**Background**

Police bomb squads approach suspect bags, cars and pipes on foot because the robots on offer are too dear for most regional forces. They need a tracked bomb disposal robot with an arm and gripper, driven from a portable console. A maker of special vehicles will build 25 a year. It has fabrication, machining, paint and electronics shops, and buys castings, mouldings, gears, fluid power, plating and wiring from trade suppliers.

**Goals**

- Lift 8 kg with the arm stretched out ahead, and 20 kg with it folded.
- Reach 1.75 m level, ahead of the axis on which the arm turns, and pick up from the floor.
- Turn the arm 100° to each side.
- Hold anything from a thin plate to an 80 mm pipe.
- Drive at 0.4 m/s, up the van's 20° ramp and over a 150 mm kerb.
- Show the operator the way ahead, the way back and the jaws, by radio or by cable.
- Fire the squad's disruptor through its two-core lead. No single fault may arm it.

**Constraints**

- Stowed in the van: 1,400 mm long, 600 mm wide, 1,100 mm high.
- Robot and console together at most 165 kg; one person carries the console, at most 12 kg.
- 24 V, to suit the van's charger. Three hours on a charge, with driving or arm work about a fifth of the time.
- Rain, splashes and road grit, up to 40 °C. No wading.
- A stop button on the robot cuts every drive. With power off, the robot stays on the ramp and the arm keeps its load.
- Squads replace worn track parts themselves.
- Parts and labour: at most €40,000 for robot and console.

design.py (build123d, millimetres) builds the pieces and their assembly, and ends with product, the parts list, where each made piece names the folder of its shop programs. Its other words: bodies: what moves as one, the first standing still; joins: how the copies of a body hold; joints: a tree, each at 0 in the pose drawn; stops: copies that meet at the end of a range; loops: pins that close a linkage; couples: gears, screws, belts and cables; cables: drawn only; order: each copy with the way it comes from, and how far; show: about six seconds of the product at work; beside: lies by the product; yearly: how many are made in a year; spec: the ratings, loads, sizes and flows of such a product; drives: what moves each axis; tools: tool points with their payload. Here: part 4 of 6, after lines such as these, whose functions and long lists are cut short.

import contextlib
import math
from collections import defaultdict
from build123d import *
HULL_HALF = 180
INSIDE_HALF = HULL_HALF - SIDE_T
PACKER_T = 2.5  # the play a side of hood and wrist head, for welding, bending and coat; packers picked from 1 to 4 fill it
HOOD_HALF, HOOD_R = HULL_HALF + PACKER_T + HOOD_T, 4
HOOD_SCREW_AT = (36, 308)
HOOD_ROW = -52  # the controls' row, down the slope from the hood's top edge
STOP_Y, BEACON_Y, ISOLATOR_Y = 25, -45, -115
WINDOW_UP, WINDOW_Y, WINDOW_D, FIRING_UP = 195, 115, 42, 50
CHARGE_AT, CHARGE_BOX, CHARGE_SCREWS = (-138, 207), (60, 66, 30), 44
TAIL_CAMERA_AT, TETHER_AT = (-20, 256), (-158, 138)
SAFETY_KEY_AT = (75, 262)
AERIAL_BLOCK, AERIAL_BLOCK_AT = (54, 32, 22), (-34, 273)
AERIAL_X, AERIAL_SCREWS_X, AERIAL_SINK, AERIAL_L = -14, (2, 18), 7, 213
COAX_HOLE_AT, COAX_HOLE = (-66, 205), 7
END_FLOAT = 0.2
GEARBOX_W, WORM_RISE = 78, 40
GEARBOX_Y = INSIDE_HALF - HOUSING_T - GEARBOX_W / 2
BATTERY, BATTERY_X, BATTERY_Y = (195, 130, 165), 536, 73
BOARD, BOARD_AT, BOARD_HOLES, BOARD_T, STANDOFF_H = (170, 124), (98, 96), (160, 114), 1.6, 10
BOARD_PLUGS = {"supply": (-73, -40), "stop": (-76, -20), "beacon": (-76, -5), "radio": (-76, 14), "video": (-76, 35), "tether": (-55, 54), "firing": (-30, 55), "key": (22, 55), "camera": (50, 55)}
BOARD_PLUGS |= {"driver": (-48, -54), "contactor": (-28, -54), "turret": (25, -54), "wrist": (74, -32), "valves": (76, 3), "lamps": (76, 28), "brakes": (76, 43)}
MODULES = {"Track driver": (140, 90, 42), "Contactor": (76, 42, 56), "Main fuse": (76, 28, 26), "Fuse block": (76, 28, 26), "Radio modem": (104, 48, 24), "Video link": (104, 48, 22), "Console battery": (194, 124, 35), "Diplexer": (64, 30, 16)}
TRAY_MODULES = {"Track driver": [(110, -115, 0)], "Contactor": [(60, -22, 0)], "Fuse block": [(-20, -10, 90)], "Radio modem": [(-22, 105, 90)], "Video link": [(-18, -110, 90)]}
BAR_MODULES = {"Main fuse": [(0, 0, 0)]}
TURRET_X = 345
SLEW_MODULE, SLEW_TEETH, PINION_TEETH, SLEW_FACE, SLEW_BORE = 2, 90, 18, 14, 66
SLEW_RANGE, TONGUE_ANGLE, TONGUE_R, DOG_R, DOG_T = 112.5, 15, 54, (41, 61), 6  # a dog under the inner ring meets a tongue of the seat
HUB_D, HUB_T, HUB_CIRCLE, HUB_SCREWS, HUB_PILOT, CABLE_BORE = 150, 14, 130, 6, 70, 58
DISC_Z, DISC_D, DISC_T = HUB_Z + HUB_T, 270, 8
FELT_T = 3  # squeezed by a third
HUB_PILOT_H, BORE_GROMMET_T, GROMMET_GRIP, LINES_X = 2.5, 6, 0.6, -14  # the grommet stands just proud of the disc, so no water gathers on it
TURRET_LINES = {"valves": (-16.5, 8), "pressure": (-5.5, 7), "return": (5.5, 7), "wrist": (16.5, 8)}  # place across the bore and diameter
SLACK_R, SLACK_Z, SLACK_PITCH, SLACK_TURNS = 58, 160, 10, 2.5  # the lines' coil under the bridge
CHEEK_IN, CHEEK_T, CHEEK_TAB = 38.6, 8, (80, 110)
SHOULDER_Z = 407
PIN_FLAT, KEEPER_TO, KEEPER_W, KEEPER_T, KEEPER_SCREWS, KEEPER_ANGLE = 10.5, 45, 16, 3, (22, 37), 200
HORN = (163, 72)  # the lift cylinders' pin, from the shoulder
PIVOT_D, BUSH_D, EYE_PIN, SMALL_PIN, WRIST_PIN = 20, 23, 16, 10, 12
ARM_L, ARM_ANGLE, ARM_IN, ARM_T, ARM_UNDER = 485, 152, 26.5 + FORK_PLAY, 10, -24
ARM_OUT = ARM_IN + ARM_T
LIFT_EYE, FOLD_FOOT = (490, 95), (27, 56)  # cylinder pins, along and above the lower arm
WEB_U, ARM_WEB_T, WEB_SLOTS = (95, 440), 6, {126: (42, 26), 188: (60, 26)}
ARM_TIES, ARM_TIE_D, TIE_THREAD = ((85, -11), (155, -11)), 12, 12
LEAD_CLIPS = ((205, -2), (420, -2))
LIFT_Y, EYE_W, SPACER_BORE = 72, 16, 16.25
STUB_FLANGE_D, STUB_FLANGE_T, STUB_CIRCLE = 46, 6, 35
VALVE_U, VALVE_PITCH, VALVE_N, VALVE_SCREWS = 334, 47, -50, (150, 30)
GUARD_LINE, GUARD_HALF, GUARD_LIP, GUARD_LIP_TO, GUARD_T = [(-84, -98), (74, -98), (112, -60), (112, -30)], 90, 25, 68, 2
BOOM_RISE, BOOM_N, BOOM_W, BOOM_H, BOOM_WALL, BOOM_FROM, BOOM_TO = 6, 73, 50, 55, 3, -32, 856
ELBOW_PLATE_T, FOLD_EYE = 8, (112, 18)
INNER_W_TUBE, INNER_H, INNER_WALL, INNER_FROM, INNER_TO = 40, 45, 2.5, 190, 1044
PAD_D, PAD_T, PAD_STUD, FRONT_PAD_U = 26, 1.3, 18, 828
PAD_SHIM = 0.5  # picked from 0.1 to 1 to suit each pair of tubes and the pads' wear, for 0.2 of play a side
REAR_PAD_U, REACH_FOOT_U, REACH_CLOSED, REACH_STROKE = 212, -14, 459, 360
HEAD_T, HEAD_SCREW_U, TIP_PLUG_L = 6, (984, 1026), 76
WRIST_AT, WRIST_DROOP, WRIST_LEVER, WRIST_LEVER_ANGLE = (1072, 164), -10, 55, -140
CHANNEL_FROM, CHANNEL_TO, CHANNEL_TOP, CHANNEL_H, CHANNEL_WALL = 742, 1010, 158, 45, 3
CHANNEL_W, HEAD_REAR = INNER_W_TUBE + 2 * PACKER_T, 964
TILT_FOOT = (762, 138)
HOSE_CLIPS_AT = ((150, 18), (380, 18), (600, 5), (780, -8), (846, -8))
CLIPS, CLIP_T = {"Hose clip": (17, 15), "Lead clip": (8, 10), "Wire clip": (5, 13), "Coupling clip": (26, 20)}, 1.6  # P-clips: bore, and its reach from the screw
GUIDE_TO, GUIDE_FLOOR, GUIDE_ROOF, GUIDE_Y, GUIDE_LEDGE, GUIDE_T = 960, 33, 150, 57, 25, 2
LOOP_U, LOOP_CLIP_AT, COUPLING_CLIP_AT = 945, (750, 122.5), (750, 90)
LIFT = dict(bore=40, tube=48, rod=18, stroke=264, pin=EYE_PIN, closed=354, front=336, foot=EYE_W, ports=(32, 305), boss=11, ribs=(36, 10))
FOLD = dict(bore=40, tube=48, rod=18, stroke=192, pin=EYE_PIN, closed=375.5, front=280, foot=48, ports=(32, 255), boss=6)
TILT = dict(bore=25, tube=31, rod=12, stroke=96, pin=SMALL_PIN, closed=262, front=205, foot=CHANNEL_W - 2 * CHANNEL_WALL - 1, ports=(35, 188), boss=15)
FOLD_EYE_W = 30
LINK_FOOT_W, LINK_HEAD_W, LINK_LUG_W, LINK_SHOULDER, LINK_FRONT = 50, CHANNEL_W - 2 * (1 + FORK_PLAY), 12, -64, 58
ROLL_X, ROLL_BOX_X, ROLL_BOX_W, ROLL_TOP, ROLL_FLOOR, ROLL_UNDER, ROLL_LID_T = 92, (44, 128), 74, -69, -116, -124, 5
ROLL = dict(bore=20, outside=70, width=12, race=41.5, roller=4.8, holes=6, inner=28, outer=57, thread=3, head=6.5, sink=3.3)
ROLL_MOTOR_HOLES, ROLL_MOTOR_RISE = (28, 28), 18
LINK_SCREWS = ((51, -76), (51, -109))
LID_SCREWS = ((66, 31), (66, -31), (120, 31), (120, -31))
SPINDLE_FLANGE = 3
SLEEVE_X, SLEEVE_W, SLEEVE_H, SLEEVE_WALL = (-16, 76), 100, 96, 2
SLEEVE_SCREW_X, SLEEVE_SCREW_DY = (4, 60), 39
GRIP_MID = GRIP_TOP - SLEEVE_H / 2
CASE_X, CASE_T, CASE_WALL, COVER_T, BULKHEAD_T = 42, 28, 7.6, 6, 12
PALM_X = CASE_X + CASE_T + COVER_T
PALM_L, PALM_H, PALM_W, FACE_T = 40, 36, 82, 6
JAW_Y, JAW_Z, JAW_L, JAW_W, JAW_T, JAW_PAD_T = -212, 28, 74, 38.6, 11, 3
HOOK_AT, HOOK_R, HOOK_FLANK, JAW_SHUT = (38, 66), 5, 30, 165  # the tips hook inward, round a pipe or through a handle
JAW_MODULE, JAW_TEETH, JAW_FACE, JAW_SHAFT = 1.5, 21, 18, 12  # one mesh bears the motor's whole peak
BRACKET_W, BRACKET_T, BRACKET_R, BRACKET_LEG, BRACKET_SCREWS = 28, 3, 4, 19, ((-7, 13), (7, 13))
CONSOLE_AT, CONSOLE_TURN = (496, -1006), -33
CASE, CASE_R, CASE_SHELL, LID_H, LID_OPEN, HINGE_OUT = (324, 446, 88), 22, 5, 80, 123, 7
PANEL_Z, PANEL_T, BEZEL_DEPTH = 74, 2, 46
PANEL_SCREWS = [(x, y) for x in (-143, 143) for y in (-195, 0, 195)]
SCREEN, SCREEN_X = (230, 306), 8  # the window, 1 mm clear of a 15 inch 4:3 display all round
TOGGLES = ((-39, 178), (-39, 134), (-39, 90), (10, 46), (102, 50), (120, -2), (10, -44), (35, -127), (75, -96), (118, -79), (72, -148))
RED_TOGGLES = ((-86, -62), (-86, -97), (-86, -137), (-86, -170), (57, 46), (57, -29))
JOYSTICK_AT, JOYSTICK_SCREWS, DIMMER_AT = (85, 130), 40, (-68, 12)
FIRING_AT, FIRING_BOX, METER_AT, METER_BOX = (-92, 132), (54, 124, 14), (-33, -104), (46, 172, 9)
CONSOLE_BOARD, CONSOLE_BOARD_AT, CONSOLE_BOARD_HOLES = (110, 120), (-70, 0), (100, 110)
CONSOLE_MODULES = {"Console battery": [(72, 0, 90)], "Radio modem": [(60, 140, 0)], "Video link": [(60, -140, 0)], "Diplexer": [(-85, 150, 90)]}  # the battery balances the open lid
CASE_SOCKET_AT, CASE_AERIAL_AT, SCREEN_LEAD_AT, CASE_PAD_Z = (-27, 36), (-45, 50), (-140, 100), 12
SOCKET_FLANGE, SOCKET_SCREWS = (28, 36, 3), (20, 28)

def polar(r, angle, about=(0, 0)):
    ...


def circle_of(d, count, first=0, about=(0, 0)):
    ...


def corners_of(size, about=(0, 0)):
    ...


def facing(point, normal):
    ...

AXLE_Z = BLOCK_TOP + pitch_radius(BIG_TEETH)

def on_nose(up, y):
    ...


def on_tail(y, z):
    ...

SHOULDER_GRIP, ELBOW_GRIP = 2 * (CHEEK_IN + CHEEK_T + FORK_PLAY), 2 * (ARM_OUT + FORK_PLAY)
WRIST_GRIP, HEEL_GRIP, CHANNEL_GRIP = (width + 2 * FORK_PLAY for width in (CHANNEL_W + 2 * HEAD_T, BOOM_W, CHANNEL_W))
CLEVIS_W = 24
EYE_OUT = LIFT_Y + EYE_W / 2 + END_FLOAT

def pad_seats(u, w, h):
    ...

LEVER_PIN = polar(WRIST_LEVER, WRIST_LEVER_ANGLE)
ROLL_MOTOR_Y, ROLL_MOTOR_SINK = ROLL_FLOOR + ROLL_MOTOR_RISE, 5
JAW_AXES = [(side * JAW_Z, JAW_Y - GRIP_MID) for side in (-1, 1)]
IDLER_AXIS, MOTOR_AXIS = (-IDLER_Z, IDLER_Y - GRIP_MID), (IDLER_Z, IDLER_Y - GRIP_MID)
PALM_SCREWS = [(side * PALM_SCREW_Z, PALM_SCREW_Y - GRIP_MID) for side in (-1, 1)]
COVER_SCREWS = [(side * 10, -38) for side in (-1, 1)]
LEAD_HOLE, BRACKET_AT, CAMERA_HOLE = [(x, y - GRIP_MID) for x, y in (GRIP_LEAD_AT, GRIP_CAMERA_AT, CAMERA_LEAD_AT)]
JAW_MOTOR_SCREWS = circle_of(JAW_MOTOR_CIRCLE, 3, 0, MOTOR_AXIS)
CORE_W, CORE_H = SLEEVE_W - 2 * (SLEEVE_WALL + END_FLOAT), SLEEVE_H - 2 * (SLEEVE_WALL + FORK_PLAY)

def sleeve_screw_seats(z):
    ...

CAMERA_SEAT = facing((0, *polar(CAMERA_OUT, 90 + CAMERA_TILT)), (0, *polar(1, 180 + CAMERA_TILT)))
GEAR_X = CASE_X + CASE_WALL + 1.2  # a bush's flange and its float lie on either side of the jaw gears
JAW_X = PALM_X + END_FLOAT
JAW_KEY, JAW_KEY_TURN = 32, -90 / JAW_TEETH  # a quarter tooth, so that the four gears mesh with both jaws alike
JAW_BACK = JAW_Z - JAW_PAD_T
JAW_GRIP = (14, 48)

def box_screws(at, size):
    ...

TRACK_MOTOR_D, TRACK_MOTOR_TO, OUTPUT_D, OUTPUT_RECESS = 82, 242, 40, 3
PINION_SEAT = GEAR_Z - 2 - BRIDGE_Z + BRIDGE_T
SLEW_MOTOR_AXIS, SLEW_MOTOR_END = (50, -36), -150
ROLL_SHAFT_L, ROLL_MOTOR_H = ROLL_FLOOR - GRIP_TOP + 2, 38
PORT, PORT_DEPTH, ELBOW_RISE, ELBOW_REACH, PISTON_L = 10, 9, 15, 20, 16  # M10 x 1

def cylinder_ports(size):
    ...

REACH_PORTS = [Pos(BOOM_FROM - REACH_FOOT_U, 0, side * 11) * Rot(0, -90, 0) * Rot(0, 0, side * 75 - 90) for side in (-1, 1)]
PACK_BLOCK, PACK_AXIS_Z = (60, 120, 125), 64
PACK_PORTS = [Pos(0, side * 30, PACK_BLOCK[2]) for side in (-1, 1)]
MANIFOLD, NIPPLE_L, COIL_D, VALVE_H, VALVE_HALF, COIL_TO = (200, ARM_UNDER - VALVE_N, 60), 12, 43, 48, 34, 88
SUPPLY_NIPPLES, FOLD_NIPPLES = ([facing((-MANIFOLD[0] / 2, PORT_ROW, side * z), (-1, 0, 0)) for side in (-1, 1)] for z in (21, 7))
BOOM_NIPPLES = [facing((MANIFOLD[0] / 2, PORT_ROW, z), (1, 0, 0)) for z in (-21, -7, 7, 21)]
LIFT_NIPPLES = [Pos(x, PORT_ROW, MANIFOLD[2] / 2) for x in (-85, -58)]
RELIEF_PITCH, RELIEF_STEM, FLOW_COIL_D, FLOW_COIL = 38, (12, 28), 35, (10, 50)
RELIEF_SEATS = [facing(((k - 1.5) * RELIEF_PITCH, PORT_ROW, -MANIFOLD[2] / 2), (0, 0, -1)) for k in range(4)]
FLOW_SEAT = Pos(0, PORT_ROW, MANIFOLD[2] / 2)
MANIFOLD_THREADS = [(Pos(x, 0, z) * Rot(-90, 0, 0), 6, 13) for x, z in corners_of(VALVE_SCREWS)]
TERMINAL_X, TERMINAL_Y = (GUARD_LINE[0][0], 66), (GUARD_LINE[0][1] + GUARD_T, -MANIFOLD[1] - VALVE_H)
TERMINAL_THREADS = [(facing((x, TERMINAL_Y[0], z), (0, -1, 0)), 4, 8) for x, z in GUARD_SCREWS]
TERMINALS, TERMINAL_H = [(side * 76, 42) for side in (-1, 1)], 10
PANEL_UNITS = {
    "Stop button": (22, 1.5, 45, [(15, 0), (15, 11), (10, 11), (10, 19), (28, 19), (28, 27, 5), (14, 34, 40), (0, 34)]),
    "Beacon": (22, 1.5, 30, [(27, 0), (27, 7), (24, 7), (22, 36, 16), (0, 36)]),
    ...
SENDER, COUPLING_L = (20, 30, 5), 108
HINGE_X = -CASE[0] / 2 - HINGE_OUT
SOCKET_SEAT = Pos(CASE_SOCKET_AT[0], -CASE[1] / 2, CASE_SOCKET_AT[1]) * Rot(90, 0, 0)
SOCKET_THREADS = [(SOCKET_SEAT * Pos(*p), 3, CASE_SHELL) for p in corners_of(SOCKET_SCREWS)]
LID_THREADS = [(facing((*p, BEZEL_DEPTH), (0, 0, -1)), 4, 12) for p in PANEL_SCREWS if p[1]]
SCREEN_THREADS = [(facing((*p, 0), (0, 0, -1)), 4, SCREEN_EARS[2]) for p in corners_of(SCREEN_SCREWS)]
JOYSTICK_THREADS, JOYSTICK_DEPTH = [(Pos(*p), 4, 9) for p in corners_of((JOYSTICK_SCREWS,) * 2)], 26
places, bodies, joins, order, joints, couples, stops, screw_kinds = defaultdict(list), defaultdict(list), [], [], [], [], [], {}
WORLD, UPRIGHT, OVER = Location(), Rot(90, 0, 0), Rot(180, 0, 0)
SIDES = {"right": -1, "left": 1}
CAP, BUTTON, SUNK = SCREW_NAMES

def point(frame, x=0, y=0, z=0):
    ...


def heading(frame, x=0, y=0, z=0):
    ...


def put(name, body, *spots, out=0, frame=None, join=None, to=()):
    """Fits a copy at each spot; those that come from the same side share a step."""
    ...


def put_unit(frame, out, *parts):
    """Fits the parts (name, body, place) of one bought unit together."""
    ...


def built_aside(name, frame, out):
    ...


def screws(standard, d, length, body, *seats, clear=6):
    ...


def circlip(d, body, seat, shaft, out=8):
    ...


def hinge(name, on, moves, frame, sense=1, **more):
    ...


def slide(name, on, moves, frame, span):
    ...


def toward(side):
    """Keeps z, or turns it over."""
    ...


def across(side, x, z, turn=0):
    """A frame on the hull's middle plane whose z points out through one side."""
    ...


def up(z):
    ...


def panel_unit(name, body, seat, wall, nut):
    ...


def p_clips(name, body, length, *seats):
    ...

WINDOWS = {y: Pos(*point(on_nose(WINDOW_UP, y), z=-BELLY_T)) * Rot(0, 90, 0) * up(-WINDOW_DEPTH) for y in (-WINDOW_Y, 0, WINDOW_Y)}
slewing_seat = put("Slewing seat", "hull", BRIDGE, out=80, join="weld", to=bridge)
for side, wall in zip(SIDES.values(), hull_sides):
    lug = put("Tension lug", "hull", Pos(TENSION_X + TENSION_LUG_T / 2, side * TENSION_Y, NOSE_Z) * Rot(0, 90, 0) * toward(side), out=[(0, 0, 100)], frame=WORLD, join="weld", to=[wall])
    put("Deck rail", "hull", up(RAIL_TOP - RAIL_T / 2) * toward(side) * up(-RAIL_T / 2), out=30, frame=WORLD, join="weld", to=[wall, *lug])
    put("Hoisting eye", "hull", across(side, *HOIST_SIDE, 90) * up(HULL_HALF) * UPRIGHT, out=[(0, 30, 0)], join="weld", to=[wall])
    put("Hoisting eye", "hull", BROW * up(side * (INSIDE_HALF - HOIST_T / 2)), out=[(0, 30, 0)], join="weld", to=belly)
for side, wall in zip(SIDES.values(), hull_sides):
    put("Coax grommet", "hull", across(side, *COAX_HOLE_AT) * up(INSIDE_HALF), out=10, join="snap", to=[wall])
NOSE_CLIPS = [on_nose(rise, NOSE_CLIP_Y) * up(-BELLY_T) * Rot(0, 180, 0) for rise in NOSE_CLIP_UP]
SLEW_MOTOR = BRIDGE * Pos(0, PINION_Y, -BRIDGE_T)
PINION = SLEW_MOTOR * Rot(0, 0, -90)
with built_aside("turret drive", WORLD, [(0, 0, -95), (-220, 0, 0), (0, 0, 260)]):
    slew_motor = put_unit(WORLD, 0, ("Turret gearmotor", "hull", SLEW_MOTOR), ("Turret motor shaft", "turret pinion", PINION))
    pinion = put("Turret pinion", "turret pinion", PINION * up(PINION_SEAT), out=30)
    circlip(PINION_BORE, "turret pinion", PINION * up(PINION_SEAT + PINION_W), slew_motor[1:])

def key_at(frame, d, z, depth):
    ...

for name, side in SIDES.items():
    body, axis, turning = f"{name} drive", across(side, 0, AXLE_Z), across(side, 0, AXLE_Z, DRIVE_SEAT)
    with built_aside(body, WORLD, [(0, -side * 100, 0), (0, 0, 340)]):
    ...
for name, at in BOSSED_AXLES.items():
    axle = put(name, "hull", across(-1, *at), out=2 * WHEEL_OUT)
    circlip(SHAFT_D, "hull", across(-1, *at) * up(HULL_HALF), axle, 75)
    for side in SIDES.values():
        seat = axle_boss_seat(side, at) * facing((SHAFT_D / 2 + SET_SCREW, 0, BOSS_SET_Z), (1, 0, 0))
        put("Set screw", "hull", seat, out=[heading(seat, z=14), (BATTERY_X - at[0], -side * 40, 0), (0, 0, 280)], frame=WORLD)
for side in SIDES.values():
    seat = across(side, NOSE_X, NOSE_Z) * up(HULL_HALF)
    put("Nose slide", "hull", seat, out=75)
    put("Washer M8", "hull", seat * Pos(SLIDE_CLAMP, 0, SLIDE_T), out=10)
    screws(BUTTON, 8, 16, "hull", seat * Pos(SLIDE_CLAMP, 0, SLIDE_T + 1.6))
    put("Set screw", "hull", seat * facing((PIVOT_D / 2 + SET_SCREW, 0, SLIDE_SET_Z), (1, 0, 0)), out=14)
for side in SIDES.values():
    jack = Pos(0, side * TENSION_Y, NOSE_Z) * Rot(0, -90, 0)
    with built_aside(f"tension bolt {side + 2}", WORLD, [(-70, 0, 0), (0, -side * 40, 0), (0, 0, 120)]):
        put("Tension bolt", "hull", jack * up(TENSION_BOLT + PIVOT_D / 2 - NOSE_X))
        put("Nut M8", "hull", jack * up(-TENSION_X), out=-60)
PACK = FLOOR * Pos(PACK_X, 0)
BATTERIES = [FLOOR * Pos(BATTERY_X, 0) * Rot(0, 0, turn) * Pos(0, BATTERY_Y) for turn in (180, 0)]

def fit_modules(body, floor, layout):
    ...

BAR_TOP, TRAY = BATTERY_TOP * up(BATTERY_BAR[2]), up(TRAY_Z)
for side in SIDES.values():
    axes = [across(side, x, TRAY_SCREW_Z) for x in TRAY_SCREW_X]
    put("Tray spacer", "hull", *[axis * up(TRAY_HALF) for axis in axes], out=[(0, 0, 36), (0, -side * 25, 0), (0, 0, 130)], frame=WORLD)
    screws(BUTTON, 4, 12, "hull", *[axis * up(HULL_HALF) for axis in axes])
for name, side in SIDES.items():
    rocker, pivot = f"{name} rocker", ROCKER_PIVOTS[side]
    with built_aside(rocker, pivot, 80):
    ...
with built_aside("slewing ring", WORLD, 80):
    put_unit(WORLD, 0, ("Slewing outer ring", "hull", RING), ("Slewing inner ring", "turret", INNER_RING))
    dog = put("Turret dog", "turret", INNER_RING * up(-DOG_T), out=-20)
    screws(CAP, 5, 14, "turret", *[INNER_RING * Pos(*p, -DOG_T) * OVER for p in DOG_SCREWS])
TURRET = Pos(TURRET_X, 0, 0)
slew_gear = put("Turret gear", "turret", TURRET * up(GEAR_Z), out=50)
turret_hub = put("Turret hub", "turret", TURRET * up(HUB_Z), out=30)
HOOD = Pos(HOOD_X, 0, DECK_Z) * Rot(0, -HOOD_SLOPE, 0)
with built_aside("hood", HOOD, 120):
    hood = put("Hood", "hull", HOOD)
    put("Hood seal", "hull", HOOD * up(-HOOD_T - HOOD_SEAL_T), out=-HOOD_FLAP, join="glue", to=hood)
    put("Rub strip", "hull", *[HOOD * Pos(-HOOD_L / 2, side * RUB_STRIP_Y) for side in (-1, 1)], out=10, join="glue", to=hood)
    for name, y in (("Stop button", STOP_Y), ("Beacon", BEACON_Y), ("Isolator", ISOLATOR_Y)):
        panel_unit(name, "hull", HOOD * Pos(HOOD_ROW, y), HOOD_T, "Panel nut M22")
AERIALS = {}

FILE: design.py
for name, side in SIDES.items():
    block = across(side, *AERIAL_BLOCK_AT) * up(HOOD_HALF)
    put("Hood packer", "hull", HOOD * Pos(0, side * (HULL_HALF + PACKER_T / 2)) * UPRIGHT * up(-PACKER_T / 2), out=[(0, -50, 0)])
    put("Aerial block", "hull", block, out=30)
    screws(CAP, 5, 30, "hull", *[block * Pos(x, 0, AERIAL_BLOCK[2] - AERIAL_SINK) for x in AERIAL_SCREWS_X])
    screws(BUTTON, 5, 16, "hull", across(side, *HOOD_SCREW_AT) * up(HOOD_HALF))
    AERIALS[name] = Pos(*point(block, AERIAL_X, 0, AERIAL_BLOCK[2] / 2)) * up(AERIAL_BLOCK[1] / 2)
    put("Aerial", "hull", AERIALS[name], out=25)

# ---- The turret's top
SHOULDER = Pos(TURRET_X, 0, SHOULDER_Z) * UPRIGHT
with built_aside("turret", WORLD, 140):
    disc = put("Turret disc", "turret", TURRET * up(DISC_Z))
    put("Turret cheek", "turret", SHOULDER * up(CHEEK_IN), SHOULDER * up(-CHEEK_IN - CHEEK_T), out=[(0, 30, 0)], join="weld", to=disc)
    put("Turret seal", "turret", TURRET * up(DISC_Z - FELT_T), out=-10, join="glue", to=disc)
screws(SUNK, 6, 20, "turret", *[TURRET * Pos(*p, DISC_Z + DISC_T) for p in circle_of(HUB_CIRCLE, HUB_SCREWS)])
put("Bore grommet", "turret", TURRET * up(DISC_Z + HUB_PILOT_H), out=80, join="glue", to=turret_hub)
hinge("turret", "hull", "turret", TURRET * up(DISC_Z), range=[-SLEW_RANGE, SLEW_RANGE])
stops += [{"joint": "turret", "at": end * SLEW_RANGE, "between": dog + slewing_seat} for end in (-1, 1)]
hinge("turret pinion", "hull", "turret pinion", PINION * up(PINION_SEAT))
couples.append({"follows": "turret pinion", "drive": "turret", "ratio": -SLEW_TEETH / PINION_TEETH, "between": pinion + slew_gear})

# ---- Arm: each frame has x along its link; its aluminium is TIG welded
ARM = SHOULDER * Rot(0, 0, ARM_ANGLE) * OVER
ELBOW = SHOULDER * Pos(*polar(ARM_L, ARM_ANGLE)) * Rot(0, 0, BOOM_RISE)
BOOM = ELBOW * Pos(0, BOOM_N)
WRIST = ELBOW * Pos(*WRIST_AT) * Rot(0, 0, WRIST_DROOP)
loops, cylinders = [], {}


def cylinder_frames(foot, eye):
    """The frames of a barrel and of its rod between two pins, and the distance between the pins."""
    run = eye.position - foot.position
    turn = UPRIGHT * Rot(0, 0, math.degrees(math.atan2(run.Z, run.X)))
    return Pos(foot.position) * turn, Pos(eye.position) * turn, run.length


def cylinder_joints(name, size, on, pushes, barrel, ram, length):
    hinge(f"{name} foot", on, f"{name} barrel", barrel)
    slide(f"{name} stroke", f"{name} barrel", f"{name} rod", ram, [round(size["closed"] - length, 1), round(size["closed"] + size["stroke"] - length, 1)])
    loops.append({"between": [f"{name} rod", pushes], "at": point(ram), "axis": [0, 1, 0]})


def pinned(name, d, body, axis, grip):
    pin = put(name, body, axis * up(grip / 2), out=grip + 20)
    circlip(d, body, axis * OVER * up(grip / 2), pin)


def e_clipped(name, body, axis, half, way):
    pin = put(name, body, axis, out=90)
    put("E-clip", body, *[axis * Rot(0, 0, way) * toward(side) * up(half + 0.1) for side in (-1, 1)], out=[(-45, 0, 0)], join="snap", to=pin)


FOLD_BARREL, FOLD_ROD, FOLD_L = cylinder_frames(ARM * Pos(*FOLD_FOOT), ELBOW * Pos(*FOLD_EYE))
LIFT_BARREL, LIFT_ROD, LIFT_L = cylinder_frames(SHOULDER * Pos(*HORN), ARM * Pos(*LIFT_EYE))
TILT_BARREL, TILT_ROD, TILT_L = cylinder_frames(ELBOW * Pos(*TILT_FOOT), WRIST * Pos(*LEVER_PIN))
BANK = ARM * Pos(VALVE_U, ARM_UNDER)
VALVES = [BANK * Pos((k - 1.5) * VALVE_PITCH, -MANIFOLD[1] - VALVE_H / 2) for k in range(4)]
FOLD_FITTINGS = [FOLD_BARREL * port * Rot(0, 0, turn) for port, turn in zip(cylinder_ports(FOLD), (0, 180))]
ARM_CLIPS = [ARM * Pos(*p, ARM_OUT) * Rot(0, 0, 180) for p in LEAD_CLIPS]
stubs = []
with built_aside("lower arm", WORLD, [(-60, 0, 160)]):
    web = put("Arm web", "lower arm", ARM * Pos(0, ARM_UNDER) * Rot(-90, 0, 0))
    plates = [put(f"{name.capitalize()} arm plate", "lower arm", ARM * up(ARM_IN if side > 0 else -ARM_OUT), out=side * 20, join="weld", to=web) for name, side in SIDES.items()]
    for plate, side in zip(plates, SIDES.values()):
        face = ARM * toward(side)
        put("Bush 20", "lower arm", face * up(ARM_OUT), out=20, join="press", to=plate)
        put("Bush 20", "lower arm", face * Pos(ARM_L, 0, ARM_IN) * OVER, out=[(0, 0, 14), (60, 0, 0)], join="press", to=plate)
        stubs += put("Lift stub", "lower arm", ARM * Pos(*LIFT_EYE) * toward(side) * up(ARM_OUT), out=20)
        screws(BUTTON, 5, 16, "lower arm", *[ARM * Pos(*p) * toward(side) * up(ARM_OUT + STUB_FLANGE_T) for p in circle_of(STUB_CIRCLE, 4, 45, LIFT_EYE)])
    put("Arm tie", "lower arm", *[ARM * Pos(*p) for p in ARM_TIES], out=[(0, 60, 0)])
    screws(BUTTON, 4, 20, "lower arm", *[ARM * Pos(*p) * toward(side) * up(ARM_OUT) for side in SIDES.values() for p in ARM_TIES])
    p_clips("Lead clip", "lower arm", 8, *ARM_CLIPS)
    cartridges = [("Relief valve", "lower arm", BANK * seat) for seat in RELIEF_SEATS] + [("Flow valve", "lower arm", BANK * FLOW_SEAT)]
    put_unit(BANK, [(0, -40, 0)], ("Valve manifold", "lower arm", BANK), *cartridges, ("Terminal box", "lower arm", BANK), *[("Valve", "lower arm", seat) for seat in VALVES], *[("Valve coil", "lower arm", seat * toward(side)) for seat in VALVES for side in (-1, 1)])
    screws(BUTTON, 6, 16, "lower arm", *[BANK * seat * up(ARM_WEB_T) for seat, _, _ in MANIFOLD_THREADS])
    put("Valve guard", "lower arm", BANK, out=[(0, -80, 0)])
    screws(BUTTON, 4, 8, "lower arm", *[BANK * seat * up(GUARD_T) for seat, _, _ in TERMINAL_THREADS])
    with built_aside("elbow cylinder", ARM, [(0, 120, 0)]):
        cylinders["elbow"] = put_unit(WORLD, 0, ("Elbow barrel", "fold barrel", FOLD_BARREL), ("Elbow rod", "fold rod", FOLD_ROD))
        put("Hose elbow", "fold barrel", *FOLD_FITTINGS, out=15)
    e_clipped("Fold foot pin", "lower arm", ARM * Pos(*FOLD_FOOT), FOLD["foot"] / 2 + 0.5, -45)
KEEPER = SHOULDER * Rot(0, 0, KEEPER_ANGLE)
pinned("Shoulder pin", PIVOT_D, "turret", KEEPER, SHOULDER_GRIP)
put("Pin keeper", "turret", KEEPER * up(CHEEK_IN + CHEEK_T), out=10)
screws(BUTTON, 4, 10, "turret", *[KEEPER * Pos(r, 0, CHEEK_IN + CHEEK_T + KEEPER_T) for r in KEEPER_SCREWS])

REACH_BARREL = BOOM * Pos(REACH_FOOT_U, 0)
REACH_ROD = REACH_BARREL * Pos(REACH_CLOSED, 0)
HOSE_CLIPS = [BOOM * Pos(*p, -BOOM_W / 2) * OVER for p in HOSE_CLIPS_AT]
LOOP_CLIP, COUPLING_CLIP = ELBOW * Pos(*LOOP_CLIP_AT, GUIDE_T - GUIDE_Y), ELBOW * Pos(*COUPLING_CLIP_AT, -GUIDE_Y) * OVER
COUPLING = COUPLING_CLIP * Pos(COUPLING_L / 4, CLIPS["Coupling clip"][1], CLIPS["Coupling clip"][0] / 2 + CLIP_T) * Rot(0, 90, 0)
with built_aside("boom", ELBOW, [(0, 220, 0)]):
    boom = put("Boom", "boom", BOOM)
    put("Elbow plate", "boom", ELBOW * up(BOOM_W / 2 - ELBOW_PLATE_T), ELBOW * up(-BOOM_W / 2), out=[(0, -20, 0)], join="weld", to=boom)
    for seat in pad_seats(FRONT_PAD_U, BOOM_W - 2 * BOOM_WALL, BOOM_H - 2 * BOOM_WALL):
        put("Pad shim", "boom", BOOM * seat * OVER, out=[heading(seat, z=-4), (60, 0, 0)], frame=BOOM)
        put("Slide pad", "boom", BOOM * seat * OVER * up(PAD_SHIM), out=[heading(seat, z=-4), (60, 0, 0)], frame=BOOM, join="press", to=boom)
    with built_aside("inner boom", BOOM, [(-1100, 0, 0)]):
        inner = put("Inner boom", "inner boom", BOOM)
        seats = [BOOM * seat for seat in pad_seats(REAR_PAD_U, INNER_W_TUBE, INNER_H)]
        put("Pad shim", "inner boom", *seats, out=10)
        put("Slide pad", "inner boom", *[seat * up(PAD_SHIM) for seat in seats], out=10, join="press", to=inner)
        cylinders["extension"] = put_unit(BOOM, [(-260, 0, 0)], ("Reach barrel", "boom", REACH_BARREL), ("Reach rod", "inner boom", REACH_ROD))
        put("Dowel", "inner boom", REACH_ROD * up(-INNER_W_TUBE / 2), out=50, join="press", to=inner)
    pinned("Heel pin", SMALL_PIN, "boom", REACH_BARREL, HEEL_GRIP)
    put("Hose elbow", "boom", *[REACH_BARREL * port for port in REACH_PORTS], out=15)
    put("Tip plug", "inner boom", BOOM, out=[(90, 0, 0)])
    p_clips("Hose clip", "boom", 5, *HOSE_CLIPS)
pinned("Elbow pin", PIVOT_D, "boom", ELBOW, ELBOW_GRIP)
e_clipped("Fold eye pin", "boom", ELBOW * Pos(*FOLD_EYE), FOLD_EYE_W / 2 + END_FLOAT, 170)

horn_pin = put("Horn pin", "turret", SHOULDER * Pos(*HORN), out=180)
LIFT_FITTINGS = {}
for (name, side), stub in zip(SIDES.items(), stubs):
    horn, shift = across(side, TURRET_X + HORN[0], SHOULDER_Z + HORN[1]), Pos(0, side * LIFT_Y, 0)
    put("Horn spacer", "turret", horn * up(CHEEK_IN + CHEEK_T + END_FLOAT), out=45)
    cylinders["shoulder"] = put_unit(horn, 60, ("Lift barrel", "lift barrel", shift * LIFT_BARREL * OVER), ("Lift rod", "lift rod", shift * LIFT_ROD))
    circlip(EYE_PIN, "turret", horn * up(EYE_OUT), horn_pin)
    circlip(EYE_PIN, "lower arm", ARM * Pos(*LIFT_EYE) * toward(side) * up(EYE_OUT), [stub])
    LIFT_FITTINGS[name] = [shift * LIFT_BARREL * OVER * port * Rot(0, 0, turn) for port, turn in zip(cylinder_ports(LIFT), (side * 90, 180))]
    put("Hose tee" if side > 0 else "Hose elbow", "lift barrel", *LIFT_FITTINGS[name], out=15)

# ---- Wrist and gripper
ROLL_BASE = WRIST * Pos(ROLL_X, ROLL_UNDER) * Rot(-90, 0, 0)
ROLL_MOTOR, ROLL_RING = ROLL_BASE * up(ROLL_FLOOR - ROLL_UNDER), ROLL_BASE * OVER * Rot(0, 0, 90)
GRIP = WRIST * Pos(0, GRIP_MID) * Rot(0, 90, 0)
JAW_MOTOR = GRIP * Pos(*MOTOR_AXIS, CASE_X)
TILT_FITTINGS = [TILT_BARREL * port * Rot(0, 0, 195) for port in cylinder_ports(TILT)]
BRACKET = GRIP * Pos(*BRACKET_AT, PALM_X + PALM_L + FACE_T)
SENDER_SEAT = ROLL_MOTOR * Pos(-20, 0, ROLL_MOTOR_H)


def meshed(turn, a, b):
    """The turn of the jaw gear at b that meshes with the one at a."""
    return 180 / JAW_TEETH + 180 + 2 * math.degrees(math.atan2(b[1] - a[1], b[0] - a[0])) - turn


MOTOR_TURN, IDLER_TURN = meshed(-JAW_KEY_TURN, JAW_AXES[1], MOTOR_AXIS), meshed(180 - JAW_KEY_TURN, JAW_AXES[0], IDLER_AXIS)
jaw_shafts = {}
with built_aside("head", ELBOW, [(380, 0, 0)]):
    link = put("Wrist link", "wrist", WRIST)
    put("Bush 12", "wrist", *[WRIST * toward(side) * up(LINK_HEAD_W / 2) for side in (-1, 1)], out=15, join="press", to=link)
    cylinders["wrist"] = put_unit(TILT_ROD, [(-40, 0, 0)], ("Wrist barrel", "tilt barrel", TILT_BARREL), ("Wrist rod", "tilt rod", TILT_ROD))
    pinned("Clevis pin", SMALL_PIN, "tilt rod", TILT_ROD, CLEVIS_W + END_FLOAT)
    with built_aside("head plates", ELBOW, [(0, 160, 0)]):
        channel = put("Wrist channel", "inner boom", ELBOW * Pos(0, CHANNEL_TOP))
        for z, out in ((CHANNEL_W / 2, 20), (-CHANNEL_W / 2 - HEAD_T, -20)):
            put("Head plate", "inner boom", ELBOW * up(z), out=out, join="weld", to=channel)
        put("Hose guide", "inner boom", ELBOW, out=-30, join="weld", to=channel)
    pinned("Wrist pin", WRIST_PIN, "inner boom", WRIST, WRIST_GRIP)
    pinned("Channel pin", SMALL_PIN, "inner boom", ELBOW * Pos(*TILT_FOOT), CHANNEL_GRIP)
    put("Wrist elbow", "tilt barrel", *TILT_FITTINGS, out=15)
    put("Hose clip", "inner boom", LOOP_CLIP, out=[(-30, 0, 0)])
    screws(BUTTON, 3, 10, "inner boom", LOOP_CLIP * OVER * up(GUIDE_T))
    put("Lock nut M3", "inner boom", LOOP_CLIP * up(CLIP_T), out=[(0, 0, 8), (-30, 0, 0)])
    clip = p_clips("Coupling clip", "inner boom", 10, COUPLING_CLIP)
    put("Lock nut M3", "inner boom", COUPLING_CLIP * OVER * up(GUIDE_T), out=40)
put("Head packer", "inner boom", BOOM * up(INNER_W_TUBE / 2), BOOM * up(-CHANNEL_W / 2), out=[(0, -55, 0)])
screws(BUTTON, 8, 25, "inner boom", *[BOOM * Pos(u, 0) * toward(side) * up(CHANNEL_W / 2 + HEAD_T) for side in (-1, 1) for u in HEAD_SCREW_U])
put("Lead coupling", "inner boom", COUPLING, out=50, join="clamp", to=clip)

with built_aside("gripper", WRIST, [(220, 0, 0)]):
    put("Roll housing", "wrist", ROLL_BASE)
    roll_motor = put_unit(ROLL_BASE, 80, ("Roll gearmotor", "wrist", ROLL_MOTOR), ("Roll motor shaft", "gripper", ROLL_MOTOR * OVER))
    screws(CAP, 4, 10, "wrist", *[ROLL_BASE * Pos(*p, ROLL_MOTOR_SINK) * OVER for p in corners_of(ROLL_MOTOR_HOLES)])
    put_unit(ROLL_RING, 30, ("Roll outer ring", "wrist", ROLL_RING), ("Roll inner ring", "gripper", ROLL_RING))
    screws(CAP, 3, 16, "wrist", *[ROLL_RING * Pos(*p, ROLL["width"] - ROLL["sink"]) for p in circle_of(ROLL["outer"], ROLL["holes"])])
    put("Roll spindle", "gripper", ROLL_BASE * up(-ROLL["width"]), out=-30)
    palm = put("Palm", "gripper", GRIP * up(PALM_X), out=[(0, -20, 0)])
    screws(CAP, 3, 30, "gripper", *[ROLL_RING * Pos(*p, ROLL["width"] + SPINDLE_FLANGE + 17) for p in circle_of(ROLL["inner"], ROLL["holes"])])
    with built_aside("jaw gears", GRIP, -140):
        case = put("Gear case", "gripper", GRIP * up(CASE_X))
        put("Bush 12", "gripper", *[GRIP * Pos(*p, CASE_X + CASE_WALL) for p in (*JAW_AXES, IDLER_AXIS)], out=25, join="press", to=case)
        jaw_motor = put_unit(GRIP, -40, ("Jaw gearmotor", "gripper", JAW_MOTOR), ("Jaw motor shaft", "jaw motor", JAW_MOTOR * Rot(0, 0, MOTOR_TURN)), ("Jaw motor cap", "gripper", JAW_MOTOR))
        screws(CAP, 5, 30, "gripper", *[GRIP * Pos(*p, CASE_X + CASE_T - 6) for p in JAW_MOTOR_SCREWS])
        motor_gear = put("Motor gear", "jaw motor", GRIP * Pos(*MOTOR_AXIS, GEAR_X) * Rot(0, 0, MOTOR_TURN), out=35)
        idler_gear = put("Idler gear", "jaw idler", GRIP * Pos(*IDLER_AXIS, GEAR_X) * Rot(0, 0, IDLER_TURN), out=35)
        jaw_frames = {name: GRIP * Pos(*axis) * Rot(0, 0, 90 - 90 * side) for (name, side), axis in zip(SIDES.items(), JAW_AXES)}
        for name, frame in jaw_frames.items():
            jaw_shafts[name] = put("Jaw shaft", f"{name} jaw", frame * up(GEAR_X) * Rot(0, 0, -JAW_KEY_TURN), out=35)
        with built_aside("gear cover", GRIP, 60):
            cover = put("Gear cover", "gripper", GRIP * up(CASE_X + CASE_T))
            put("Bush 12", "gripper", *[GRIP * Pos(*p, CASE_X + CASE_T) * OVER for p in (*JAW_AXES, IDLER_AXIS)], out=15, join="press", to=cover)
            put("Bush 14", "gripper", GRIP * Pos(*MOTOR_AXIS, CASE_X + CASE_T) * OVER, out=15, join="press", to=cover)
        put("Lead sleeve", "gripper", GRIP * Pos(*LEAD_HOLE, CASE_X), out=45, join="glue", to=case)
        screws(SUNK, 4, 16, "gripper", *[GRIP * Pos(*p, PALM_X) for p in COVER_SCREWS])
        for (name, side), frame in zip(SIDES.items(), jaw_frames.values()):
            put("Key 4x4x32", f"{name} jaw", key_at(frame, JAW_SHAFT, JAW_X + JAW_W / 2, 2.5), out=30)
            middle = frame * up(JAW_X + JAW_W / 2) * toward(side)
            jaw = put("Jaw", f"{name} jaw", middle, out=side * 55)
            put("Tip pad", f"{name} jaw", middle, out=[(*polar(30, HOOK_FLANK / 2), 0)], join="glue", to=jaw)
            put("Jaw pad", f"{name} jaw", middle * Pos(JAW_BACK, sum(JAW_GRIP) / 2) * Rot(0, 90, 0), out=10, join="glue", to=jaw)
    screws(CAP, 6, 50, "gripper", *[GRIP * Pos(*p, CASE_X) * OVER for p in PALM_SCREWS])
    put("Motor bulkhead", "gripper", GRIP * up(SLEEVE_SCREW_X[0] - BULKHEAD_T / 2), out=-90)
    put("Gripper sleeve", "gripper", GRIP, out=-160)
    screws(BUTTON, 4, 8, "gripper", *[GRIP * seat * up(SLEEVE_W / 2 - CORE_W / 2) for z in SLEEVE_SCREW_X for seat in sleeve_screw_seats(z)])
    with built_aside("face plate", GRIP, 20):
        face = put("Face plate", "gripper", GRIP * up(PALM_X + PALM_L))
        put("Bush 12", "gripper", *[GRIP * Pos(*p, PALM_X + PALM_L) * OVER for p in JAW_AXES], out=15, join="press", to=face)
        put("Camera grommet", "gripper", GRIP * Pos(*CAMERA_HOLE, PALM_X + PALM_L), out=12, join="snap", to=face)
    screws(BUTTON, 6, 20, "gripper", *[GRIP * Pos(*p, PALM_X + PALM_L + FACE_T) for p in PALM_SCREWS])
    with built_aside("gripper camera", BRACKET, 30):
        put("Camera bracket", "gripper", BRACKET)
        panel_unit("Gripper camera", "gripper", BRACKET * CAMERA_SEAT, BRACKET_T, "Thin nut M6")
    screws(BUTTON, 4, 8, "gripper", *[BRACKET * Pos(*p, BRACKET_T) for p in BRACKET_SCREWS])
    put("Video sender", "wrist", SENDER_SEAT, out=20, join="glue", to=roll_motor[:1])
screws(BUTTON, 5, 20, "wrist", *[WRIST * Pos(*p) * toward(side) * up(ROLL_BOX_W / 2) for side in (-1, 1) for p in LINK_SCREWS])
ROLL_LID = ROLL_BASE * up(ROLL_TOP - ROLL_UNDER)
put("Roll lid", "wrist", ROLL_LID, out=[(0, 0, 1), (100, 0, 0)])
screws(BUTTON, 4, 12, "wrist", *[ROLL_LID * Pos(x - ROLL_X, y, ROLL_LID_T) for x, y in LID_SCREWS])
put("Wrist aerial", "wrist", ROLL_LID * up(ROLL_LID_T), out=10)

hinge("shoulder", "turret", "lower arm", SHOULDER, -1, range=[-7, 88])
hinge("elbow", "lower arm", "boom", ELBOW, range=[0, 120])
slide("extension", "boom", "inner boom", BOOM * Pos(FRONT_PAD_U, 0), [0, REACH_STROKE])
hinge("wrist", "inner boom", "wrist", WRIST, range=[0, 120])
hinge("roll", "wrist", "gripper", ROLL_BASE, range=[-180, 180])
hinge("jaws", "gripper", "left jaw", jaw_frames["left"] * up(PALM_X), -1, range=[0, JAW_SHUT])
hinge("right jaw", "gripper", "right jaw", jaw_frames["right"] * up(PALM_X), -1)
hinge("jaw motor", "gripper", "jaw motor", GRIP * Pos(*MOTOR_AXIS, GEAR_X), -1)
hinge("jaw idler", "gripper", "jaw idler", GRIP * Pos(*IDLER_AXIS, GEAR_X), -1)
couples += [
    {"follows": "jaw motor", "drive": "jaws", "ratio": -1, "between": motor_gear + jaw_shafts["left"]},
    {"follows": "jaw idler", "drive": "jaw motor", "ratio": -1, "between": idler_gear + motor_gear},
    {"follows": "right jaw", "drive": "jaw idler", "ratio": -1, "between": jaw_shafts["right"] + idler_gear},
]
cylinder_joints("lift", LIFT, "turret", "lower arm", LIFT_BARREL, LIFT_ROD, LIFT_L)
cylinder_joints("fold", FOLD, "lower arm", "boom", FOLD_BARREL, FOLD_ROD, FOLD_L)
cylinder_joints("tilt", TILT, "inner boom", "wrist", TILT_BARREL, TILT_ROD, TILT_L)

# ---- Console
CONSOLE = Pos(*CONSOLE_AT) * Rot(0, 0, CONSOLE_TURN)
CASE_HINGE = CONSOLE * Pos(HINGE_X, 0, CASE[2])
LID = CASE_HINGE * Rot(0, -LID_OPEN, 0) * Pos(-HINGE_X, 0)
PANEL_UNDER, PANEL_TOP, BEZEL = CONSOLE * up(PANEL_Z), CONSOLE * up(PANEL_Z + PANEL_T), LID * up(BEZEL_DEPTH - PANEL_T)
CASE_SOCKET = CONSOLE * SOCKET_SEAT
CASE_AERIAL = CONSOLE * Pos(CASE_AERIAL_AT[0], CASE[1] / 2, CASE_AERIAL_AT[1]) * Rot(0, 0, 180) * UPRIGHT
case = put_unit(WORLD, 200, ("Case base", "hull", CONSOLE), ("Case lid", "console lid", LID))
put("Console socket", "hull", CASE_SOCKET, out=25)
screws(BUTTON, 3, 8, "hull", *[CONSOLE * seat * up(SOCKET_FLANGE[2]) for seat, _, _ in SOCKET_THREADS])
put("Console aerial", "hull", CASE_AERIAL, out=20)
put("Panel nut M10", "hull", CASE_AERIAL * up(-CASE_SHELL) * OVER, out=12)
fit_modules("hull", CONSOLE * up(CASE_PAD_Z), CONSOLE_MODULES)
put("Console board", "hull", CONSOLE * Pos(*CONSOLE_BOARD_AT, CASE_PAD_Z), out=120)
screws(BUTTON, 3, 6, "hull", *[CONSOLE * Pos(*p, CASE_PAD_Z + BOARD_T) for p in corners_of(CONSOLE_BOARD_HOLES, CONSOLE_BOARD_AT)])
with built_aside("panel", CONSOLE, 80):
    panel = put("Control panel", "hull", PANEL_UNDER)
    put("Panel grommet", "hull", PANEL_UNDER * Pos(*SCREEN_LEAD_AT), out=10, join="snap", to=panel)
    for name, spots in (("Toggle switch", TOGGLES), ("Red toggle switch", RED_TOGGLES)):
        put(name, "hull", *[PANEL_UNDER * Pos(*p) for p in spots], out=-40)
    put("Panel nut M12", "hull", *[PANEL_TOP * Pos(*p) for p in TOGGLES + RED_TOGGLES], out=35)
    put("Joystick", "hull", PANEL_UNDER * Pos(*JOYSTICK_AT), out=-70)
    screws(BUTTON, 4, 8, "hull", *[PANEL_TOP * Pos(*JOYSTICK_AT) * seat for seat, _, _ in JOYSTICK_THREADS])
    panel_unit("Dimmer", "hull", PANEL_TOP * Pos(*DIMMER_AT), PANEL_T, "Panel nut M22")
    for name, at, size in (("Firing module", FIRING_AT, FIRING_BOX), ("Meter", METER_AT, METER_BOX)):
        put(name, "hull", PANEL_TOP * Pos(*at), out=60)
        screws(BUTTON, 4, 8, "hull", *[PANEL_UNDER * Pos(*p) * OVER for p in box_screws(at, size)])
screws(BUTTON, 4, 10, "hull", *[PANEL_TOP * Pos(*p) for p in PANEL_SCREWS])
with built_aside("screen", LID, -90):
    bezel = put("Screen bezel", "console lid", BEZEL)
    put("Panel grommet", "console lid", BEZEL * Pos(*SCREEN_LEAD_AT, PANEL_T) * OVER, out=10, join="snap", to=bezel)
    put("Screen", "console lid", BEZEL * Pos(SCREEN_X, 0, PANEL_T), out=20)
    screws(BUTTON, 4, 8, "console lid", *[BEZEL * Pos(SCREEN_X, 0) * seat for seat, _, _ in SCREEN_THREADS])
screws(BUTTON, 4, 10, "console lid", *[LID * seat * up(PANEL_T) for seat, _, _ in LID_THREADS])
hinge("console lid", "hull", "console lid", CASE_HINGE * UPRIGHT, -1, range=[0, LID_OPEN], holds_by=case)
stops += [{"joint": "console lid", "at": end, "between": case} for end in (0, LID_OPEN)]


# ---------------------------------------------------------------- hoses and cables
# Rails
#   24 V, 100 A, 16 mm2: two 12 V batteries in series, main fuse on the battery bar, isolator, main contactor, motor driver (80 A in all).
#   Fuse block, fed by the same heavy lead: 10 A for the controller board, after the isolator; 15 A for the charging socket, before it.
#   The contactor's coil, the valve coils, the brakes and the two small motor bridges take their 24 V through the stop button's first
#     contact, so the button cuts every drive and sets the brakes. Its second contact and the safety key, in series, feed the firing circuit.
#   Return: board and charging socket to the driver's minus terminal, and that to the battery. The hull carries no current.
#   12 V, 3 A: step-down converter on the board, for cameras, lamps, radio modem and video. 5 V, 1 A: for the processor and encoder.
#   Console, 12 V, 5 A: its fused battery, through the first red switch to the console board, and from there to screen, radio modem,
#     video link and the panel. It is charged through two poles of the tether socket.
# Loads
#   Track motors, 18 A each, 36 A peak; pump motor, 27 A; turret motor, 3.3 A, 6 A peak: a channel each of the driver, which limits them
#     to these and takes serial commands from "driver". The turret's absolute encoder: "turret".
#   Track brakes, 0.5 A each: one transistor output, "brakes". Contactor coil, 0.3 A: transistor output, "contactor".
#   Valve coils, eight of 1.1 A, two at a time, and the flow valve, 0.7 A, pulsed: transistor outputs, "valves", by a fourteen-core lead to the terminal box.
#     Two of its cores go on to the reach cylinder's switch: the turret passes 45 degrees only with the boom drawn in, which then stays in.
#   Roll and jaw motors, limited to 2.1 A each: a bridge each; jaw brake, 0.25 A: a transistor output of its own; all "wrist".
#     Their lead has nine cores and a coaxial line, with the gripper camera's 12 V, its video and the sender's switch: "camera".
#     It parts at a coupling with 8 A contacts on the hose guide. Nine 2 A ways of a slip ring take the jaw motor (two a line), brake, 12 V and video past the roll.
#   Video: the link picks one of the three cameras, lays it on the tether, and sends it unless radio is forbidden.
#     The sender at the wrist gives the gripper's camera a radio channel of its own.
#   Firing socket in the nose, for a disruptor's lead: arming relays, store and continuity test, "firing". Safety key: "key".
#     The store is charged only while that key is on, the stop button is out, and a chip of its own hears the code of the console's key; else it is held empty.
#   Stop button: "stop". Beacon: "beacon". Nose lamps: "lamps". Tether socket, commands and video: "tether". There is no fan.
# Oil: power pack to valve bank, and from there to shoulder, elbow, extension and wrist, by two DN4 hoses each, bent to a radius of 35 mm or more.
#   A joint's switch opens its valve, and the stick then sets the flow valve at the bank's inlet, 0.02 to 3 l/min: at its least the wrist
#     turns under 2 degrees a second, and the elbow moves the jaws 6 mm a second as drawn. The pump follows; what it gives too much is bypassed.
#   Each of the eight work lines has a counterbalance valve, which holds the load and lowers it.
#   Port reliefs to tank limit the driven lines: shoulder 25 bar pulling and 20 pushing, elbow 75 lifting and folding. Extension and wrist have the pack's 90.
cables = []


def via(body, frame, *points):
    return [[body, point(frame, *p), None] for p in points]


def in_hull(*points):
    return via("hull", WORLD, *points)


def leaves(body, seat):
    return [[body, point(seat), heading(seat, z=1)]]


def enters(body, seat):
    return [[body, point(seat), heading(seat, z=-1)]]


def passes(body, frame, at, way):
    return [[body, point(frame, *at), heading(frame, *Vector(way).normalized())]]

def in_clip(body, name, seat, way=1, aside=(0, 0)):
    bore, reach = CLIPS[name]
    return passes(body, seat, (0, reach + aside[0], bore / 2 + CLIP_T + aside[1]), (way, 0, 0))


def cable(d, *stretches, finish="black rubber"):
    way = [station for stretch in stretches for station in stretch]
    for before, this, after in zip(way, way[1:], way[2:]):
        a, b, c = (Vector(station[1]) for station in (before, this, after))
        this[2] = this[2] or [round(v, 4) for v in ((b - a).normalized() + (c - b).normalized()).normalized()]
    cables.append({"d": d, "finish": finish, "through": way})


def hose_end(fitting, way=1):
    return fitting * Pos(way * ELBOW_REACH, 0, ELBOW_RISE) * Rot(0, way * 90, 0)


def plug(name):
    return TRAY * Pos(*BOARD_AT, STANDOFF_H + BOARD_T) * Pos(*BOARD_PLUGS[name])


def module_top(name, x, y=0, floor=TRAY, layout=TRAY_MODULES):
    a, b, turn = layout[name][0]
    return floor * Pos(a, b, MODULES[name][2]) * Rot(0, 0, turn) * Pos(x, y)


def behind(name, seat):
    return seat * up(-PANEL_UNITS[name][2]) * OVER


def wire(d, start, points, end, finish="black rubber"):
    cable(d, leaves("hull", start), in_hull(*points), enters("hull", end), finish=finish)


RED = "red rubber"
POSTS = [[battery * Pos(*p, BATTERY[2] + TERMINAL_H) for p in TERMINALS] for battery in BATTERIES]
PLUS, MINUS = POSTS[0][1], POSTS[1][0]
ISOLATOR, PUMP_MOTOR = behind("Isolator", HOOD * Pos(HOOD_ROW, ISOLATOR_Y)), PACK * Pos(-90, 0, PACK_AXIS_Z)
FUSE_IN, FUSE_OUT = (module_top("Main fuse", x, floor=BAR_TOP, layout=BAR_MODULES) for x in (-16, 16))
LIVE, SWITCHED = ISOLATOR * Pos(0, -5), ISOLATOR * Pos(0, 5)
wire(8, POSTS[0][0], [(612, -80, 266), (612, 80, 266)], POSTS[1][1])
wire(8, PLUS, [(490, -58, 292)], FUSE_IN, RED)
wire(8, FUSE_OUT, [(545, -45, 300), (505, -112, 290), (432, -132, 262), (255, -125, 262), (150, -122, 290), (30, -120, 274)], LIVE, RED)
wire(8, SWITCHED, [(15, -100, 278), (38, -56, 298)], module_top("Contactor", -14), RED)
wire(8, module_top("Contactor", 14), [(77, -54, 298), (80, -90, 288)], module_top("Track driver", -30), RED)
wire(8, module_top("Track driver", 40), [(185, -100, 285), (228, -20, 262), (250, 95, 236), (320, 146, 230), (405, 150, 240), (448, 134, 262)], MINUS)
for side, finish in ((-1, RED), (1, "black rubber")):
    wire(7, module_top("Track driver", 20, 30 + side * 6), [(165, side * 6 - 62, 284), (222 + side * 4, side * 6 - 42, 244), (180, side * 4 - 52, 198), (90, side * 4 - 52, 198), (35, side * 28 - 26, 199)], PUMP_MOTOR * Rot(-side * 20, 0, 0) * up(50), finish)
wire(8, LIVE, [(12, -88, 282), (2, -38, 270)], module_top("Fuse block", -16, -6), RED)
wire(8, SWITCHED, [(12, -84, 280), (-2, -26, 274)], module_top("Fuse block", 16, -6), RED)
wire(5, module_top("Fuse block", 16, 6), [(0, 32, 266)], plug("supply"), RED)
wire(5, plug("supply") * Pos(0, 5), [(44, 52, 270), (104, 8, 282), (128, -70, 282)], module_top("Track driver", 40, 6))
for side, y, across_hull in ((-1, -22, []), (1, 22, [(219, -14, 262)])):
    brake = Pos(0, side * GEARBOX_Y, AXLE_Z + WORM_RISE + TRACK_MOTOR_D / 2 - 4)
    wire(8, module_top("Track driver", 52, y), [(188, y + side * 8 - 112, 286), *across_hull, (217, side * 111, 236)], brake * Pos(213, 0))
    wire(4, plug("brakes"), [(202, 130, 250), *[(232, 0, 236)][: side < 0], (232, side * 112, 215)], brake * Pos(232, 0))
wire(3, plug("contactor"), [(68, 24, 258), (63, 4, 270)], module_top("Contactor", 0, 14) * up(-12))
wire(3, plug("driver"), [(42, 15, 258), (28, -40, 262), (50, -90, 274)], module_top("Track driver", -48))
wire(4, plug("stop"), [(20, 58, 256)], behind("Stop button", HOOD * Pos(HOOD_ROW, STOP_Y)))
SAFETY_KEY = behind("Safety key", on_tail(*SAFETY_KEY_AT))
wire(3, behind("Stop button", HOOD * Pos(HOOD_ROW, STOP_Y)) * Pos(0, -6), [(-12, 52, 280)], SAFETY_KEY * Pos(0, 6), RED)
wire(5, plug("key"), [(92, 144, 268), (10, 92, 274)], SAFETY_KEY)
wire(4, plug("beacon"), [(18, 55, 268), (2, -25, 290)], behind("Beacon", HOOD * Pos(HOOD_ROW, BEACON_Y)))
wire(4, plug("radio"), [(4, 110, 254)], module_top("Radio modem", 5, -8))
wire(4, plug("video"), [(12, 95, 262), (5, -50, 258)], module_top("Video link", 25, -10))
SLEW_MOTOR_TAIL = SLEW_MOTOR * Pos(SLEW_MOTOR_AXIS[0], SLEW_MOTOR_END, SLEW_MOTOR_AXIS[1]) * UPRIGHT
wire(4, plug("turret"), [(150, 30, 262), (250, -50, 264), (325, -82, 268), (382, -74, 274)], SLEW_MOTOR_TAIL)
wire(6, module_top("Track driver", 52), [(196, -106, 278), (256, -98, 264), (340, -104, 262), (390, -80, 264)], SLEW_MOTOR_TAIL * Pos(0, -10))
for y, turn_in in ((WINDOW_Y, []), (-WINDOW_Y, [(660, 60, 272)])):
    wire(4, plug("lamps"), [(205, 140, 256), (300, 150, 262), (560, 148, 268), *turn_in, (700, y, 238)], behind("Lamp", WINDOWS[y]))
wire(4, module_top("Video link", -30, -10), [(20, -146, 270), (300, -148, 266), (560, -145, 272), (660, -60, 278), (706, -4, 232)], behind("Nose camera", WINDOWS[0]))
wire(4, module_top("Video link", 25, 10), [(-36, -55, 254), (-52, -24, 256)], behind("Tail camera", on_tail(*TAIL_CAMERA_AT)))
wire(5, module_top("Fuse block", -16, 6), [(-46, -34, 256), (-64, -62, 226), (-58, -112, 204)], on_tail(*CHARGE_AT) * up(-8) * OVER, RED)
wire(5, module_top("Track driver", 40, -6), [(115, -132, 282), (20, -134, 280), (-40, -135, 258), (-58, -138, 228)], on_tail(*CHARGE_AT) * Pos(6, 0, -8) * OVER)
wire(4, plug("tether"), [(15, 156, 254), (-50, 140, 248), (-66, 90, 215), (-64, -90, 170), (-57, -140, 142)], behind("Socket", on_tail(*TETHER_AT)))
cable(5, leaves("hull", plug("firing")), in_hull((100, 140, 262), (215, 60, 290), (244, -90, 254), (320, -158, 254), (600, -158, 256), (730, -158, 250), (778, -155, 204)),
      *[in_clip("hull", "Wire clip", seat, -1) for seat in NOSE_CLIPS], in_hull((722, -120, 100), (696, -30, 112)), enters("hull", behind("Firing socket", on_nose(FIRING_UP, 0))))
for (name, side), module in zip(SIDES.items(), ("Video link", "Radio modem")):
    x, z = COAX_HOLE_AT
    through = [["hull", [x, side * y, z], [0, -side, 0]] for y in (HULL_HALF + 1, INSIDE_HALF - 1)]
    cable(3, leaves("hull", behind("Aerial", AERIALS[name])), in_hull((-50, side * 196, 250), (-62, side * 192, 220)), through, in_hull((-64, side * 158, 228), (-46, side * 146, 256)), enters("hull", module_top(module, side * 30, 10)))


GROMMET_TOP = DISC_Z + HUB_PILOT_H + BORE_GROMMET_T


def through_turret(line):
    """The lines lie side by side in a loose, heat-set coil, which the turret winds and unwinds by an eighth; then they rise through its bore."""
    y = TURRET_LINES[line][0]
    r, eighths, stations = SLACK_R - 0.75 * y, int(8 * SLACK_TURNS), []
    for step in range(eighths + 1):
        at = (*polar(r, 90 - 45 * step), SLACK_Z + SLACK_PITCH * step / 8)
        stations += passes("hull" if step <= eighths / 2 else "turret", TURRET, at, (*polar(1, -45 * step), 0))
    stations += via("turret", TURRET, (-36, 10 - r, 197), (-52, 32 - r, 231))
    for z in (320, GROMMET_TOP):
        stations += passes("turret", TURRET, (LINES_X, y, z), (0, 0, 1))
    return stations


# From the turret each line hangs to the lower arm in a loop, which the shoulder draws nearly straight at the end of its range
for side, port, nipple, line in zip(SIDES.values(), PACK_PORTS[::-1], SUPPLY_NIPPLES, ("pressure", "return")):
    loop = via("turret", ARM, (27, -5, side * 8)) + via("lower arm", ARM, (62, -6, side * 15), (116, -62, side * 34), (143, -68, side * 35))
    cable(7, leaves("hull", hose_end(PACK * port)), in_hull((195, 30 - side * 10, 194), (270, SLACK_R - side * 5, 168)), through_turret(line), loop, enters("lower arm", BANK * nipple * up(NIPPLE_L)))
TERMINAL_IN, TERMINAL_OUT = (BANK * facing((x, TERMINAL_Y[1] - 8, side * 18), (side, 0, 0)) for x, side in zip(TERMINAL_X, (-1, 1)))
cable(3, leaves("lower arm", BANK * Pos(0, sum(TERMINAL_Y) / 2, MANIFOLD[2] / 2)), via("lower arm", BANK, (0, -74, 74), (0, -50, 100), (0, -30, 98)), enters("lower arm", BANK * FLOW_SEAT * Pos(0, -13, FLOW_COIL[1])))
cable(8, leaves("hull", plug("valves")), in_hull((200, 86, 252), (240, 68, 205), (290, 70, 164)), through_turret("valves"), via("turret", ARM, (24, -10, -16)), via("lower arm", ARM, (61, -17, -17), (101, -58, -51), (170, -96, -70)), enters("lower arm", TERMINAL_IN))
cable(3, leaves("lower arm", TERMINAL_OUT), via("lower arm", ARM, (412, -104, 40), (422, -100, 90), (462, -76, 80), (520, -56, 40)), via("boom", BOOM, (-70, -10, -22), (-58, 18, -15)), enters("boom", BOOM * facing((BOOM_FROM, 19, -12), (-1, 0, 0))))

# The lift cylinders are fed on the left and piped across. The rod ends' pipe runs back along the barrels and crosses by their feet, where the boom never comes.
(LEFT_FOOT, LEFT_HEAD), (RIGHT_FOOT, RIGHT_HEAD) = LIFT_FITTINGS["left"], LIFT_FITTINGS["right"]
PIPE_CROSS, PIPE_BEND, PIPE_N = 60, 25, -(LIFT["tube"] / 2 + LIFT["boss"] + ELBOW_RISE)
cable(7, leaves("lift barrel", hose_end(LEFT_FOOT)), enters("lift barrel", hose_end(RIGHT_FOOT)), finish="brass")
bends = [((PIPE_CROSS + PIPE_BEND, -LIFT_Y), (-1, 0, 0)), ((PIPE_CROSS, PIPE_BEND - LIFT_Y), (0, 0, 1)), ((PIPE_CROSS, LIFT_Y - PIPE_BEND), (0, 0, 1)), ((PIPE_CROSS + PIPE_BEND, LIFT_Y), (1, 0, 0))]
cable(6, leaves("lift barrel", hose_end(LEFT_HEAD)), *[passes("lift barrel", LIFT_BARREL, (x, PIPE_N, z), way) for (x, z), way in bends], enters("lift barrel", hose_end(RIGHT_HEAD)), finish="zinc steel")
for tee, nipple, near_tee, points in zip(LIFT_FITTINGS["left"], LIFT_NIPPLES, ((73, -25, -154), (384, -38, -81)), ([(200, 5, 122)], [(304, 73, 127), (286, -17, 117)])):
    cable(7, leaves("lift barrel", hose_end(tee, -1)), via("lift barrel", LIFT_BARREL, near_tee), via("lower arm", ARM, *points), enters("lower arm", BANK * nipple * up(NIPPLE_L)))

# The elbow cylinder's hoses rise through the web; the rod end's lies in a wide U that rolls as the barrel swings
for nipple, fitting, points in zip(FOLD_NIPPLES, FOLD_FITTINGS, ([(193, -29, -7), (137, 14, -3)], [(202, -40, 7), (149, -55, 6), (121, -42, 6), (108, -14, 7), (116, 15, 8), (142, 32, 9)])):
    cable(7, leaves("lower arm", BANK * nipple * up(NIPPLE_L)), via("lower arm", ARM, *points), enters("fold barrel", hose_end(fitting)))
# The reach cylinder's hoses bow outward, and close to open loops as the elbow rises
for nipple, port, side in zip(BOOM_NIPPLES[::3], REACH_PORTS[::-1], SIDES.values()):
    cable(7, leaves("lower arm", BANK * nipple * up(NIPPLE_L)), via("boom", ELBOW, *[(u, n, -side * y) for u, n, y in ((-6, -40, 26), (-39, -5, 64), (-48, 22, 69), (-49, 50, 58))]), enters("boom", hose_end(REACH_BARREL * port)))
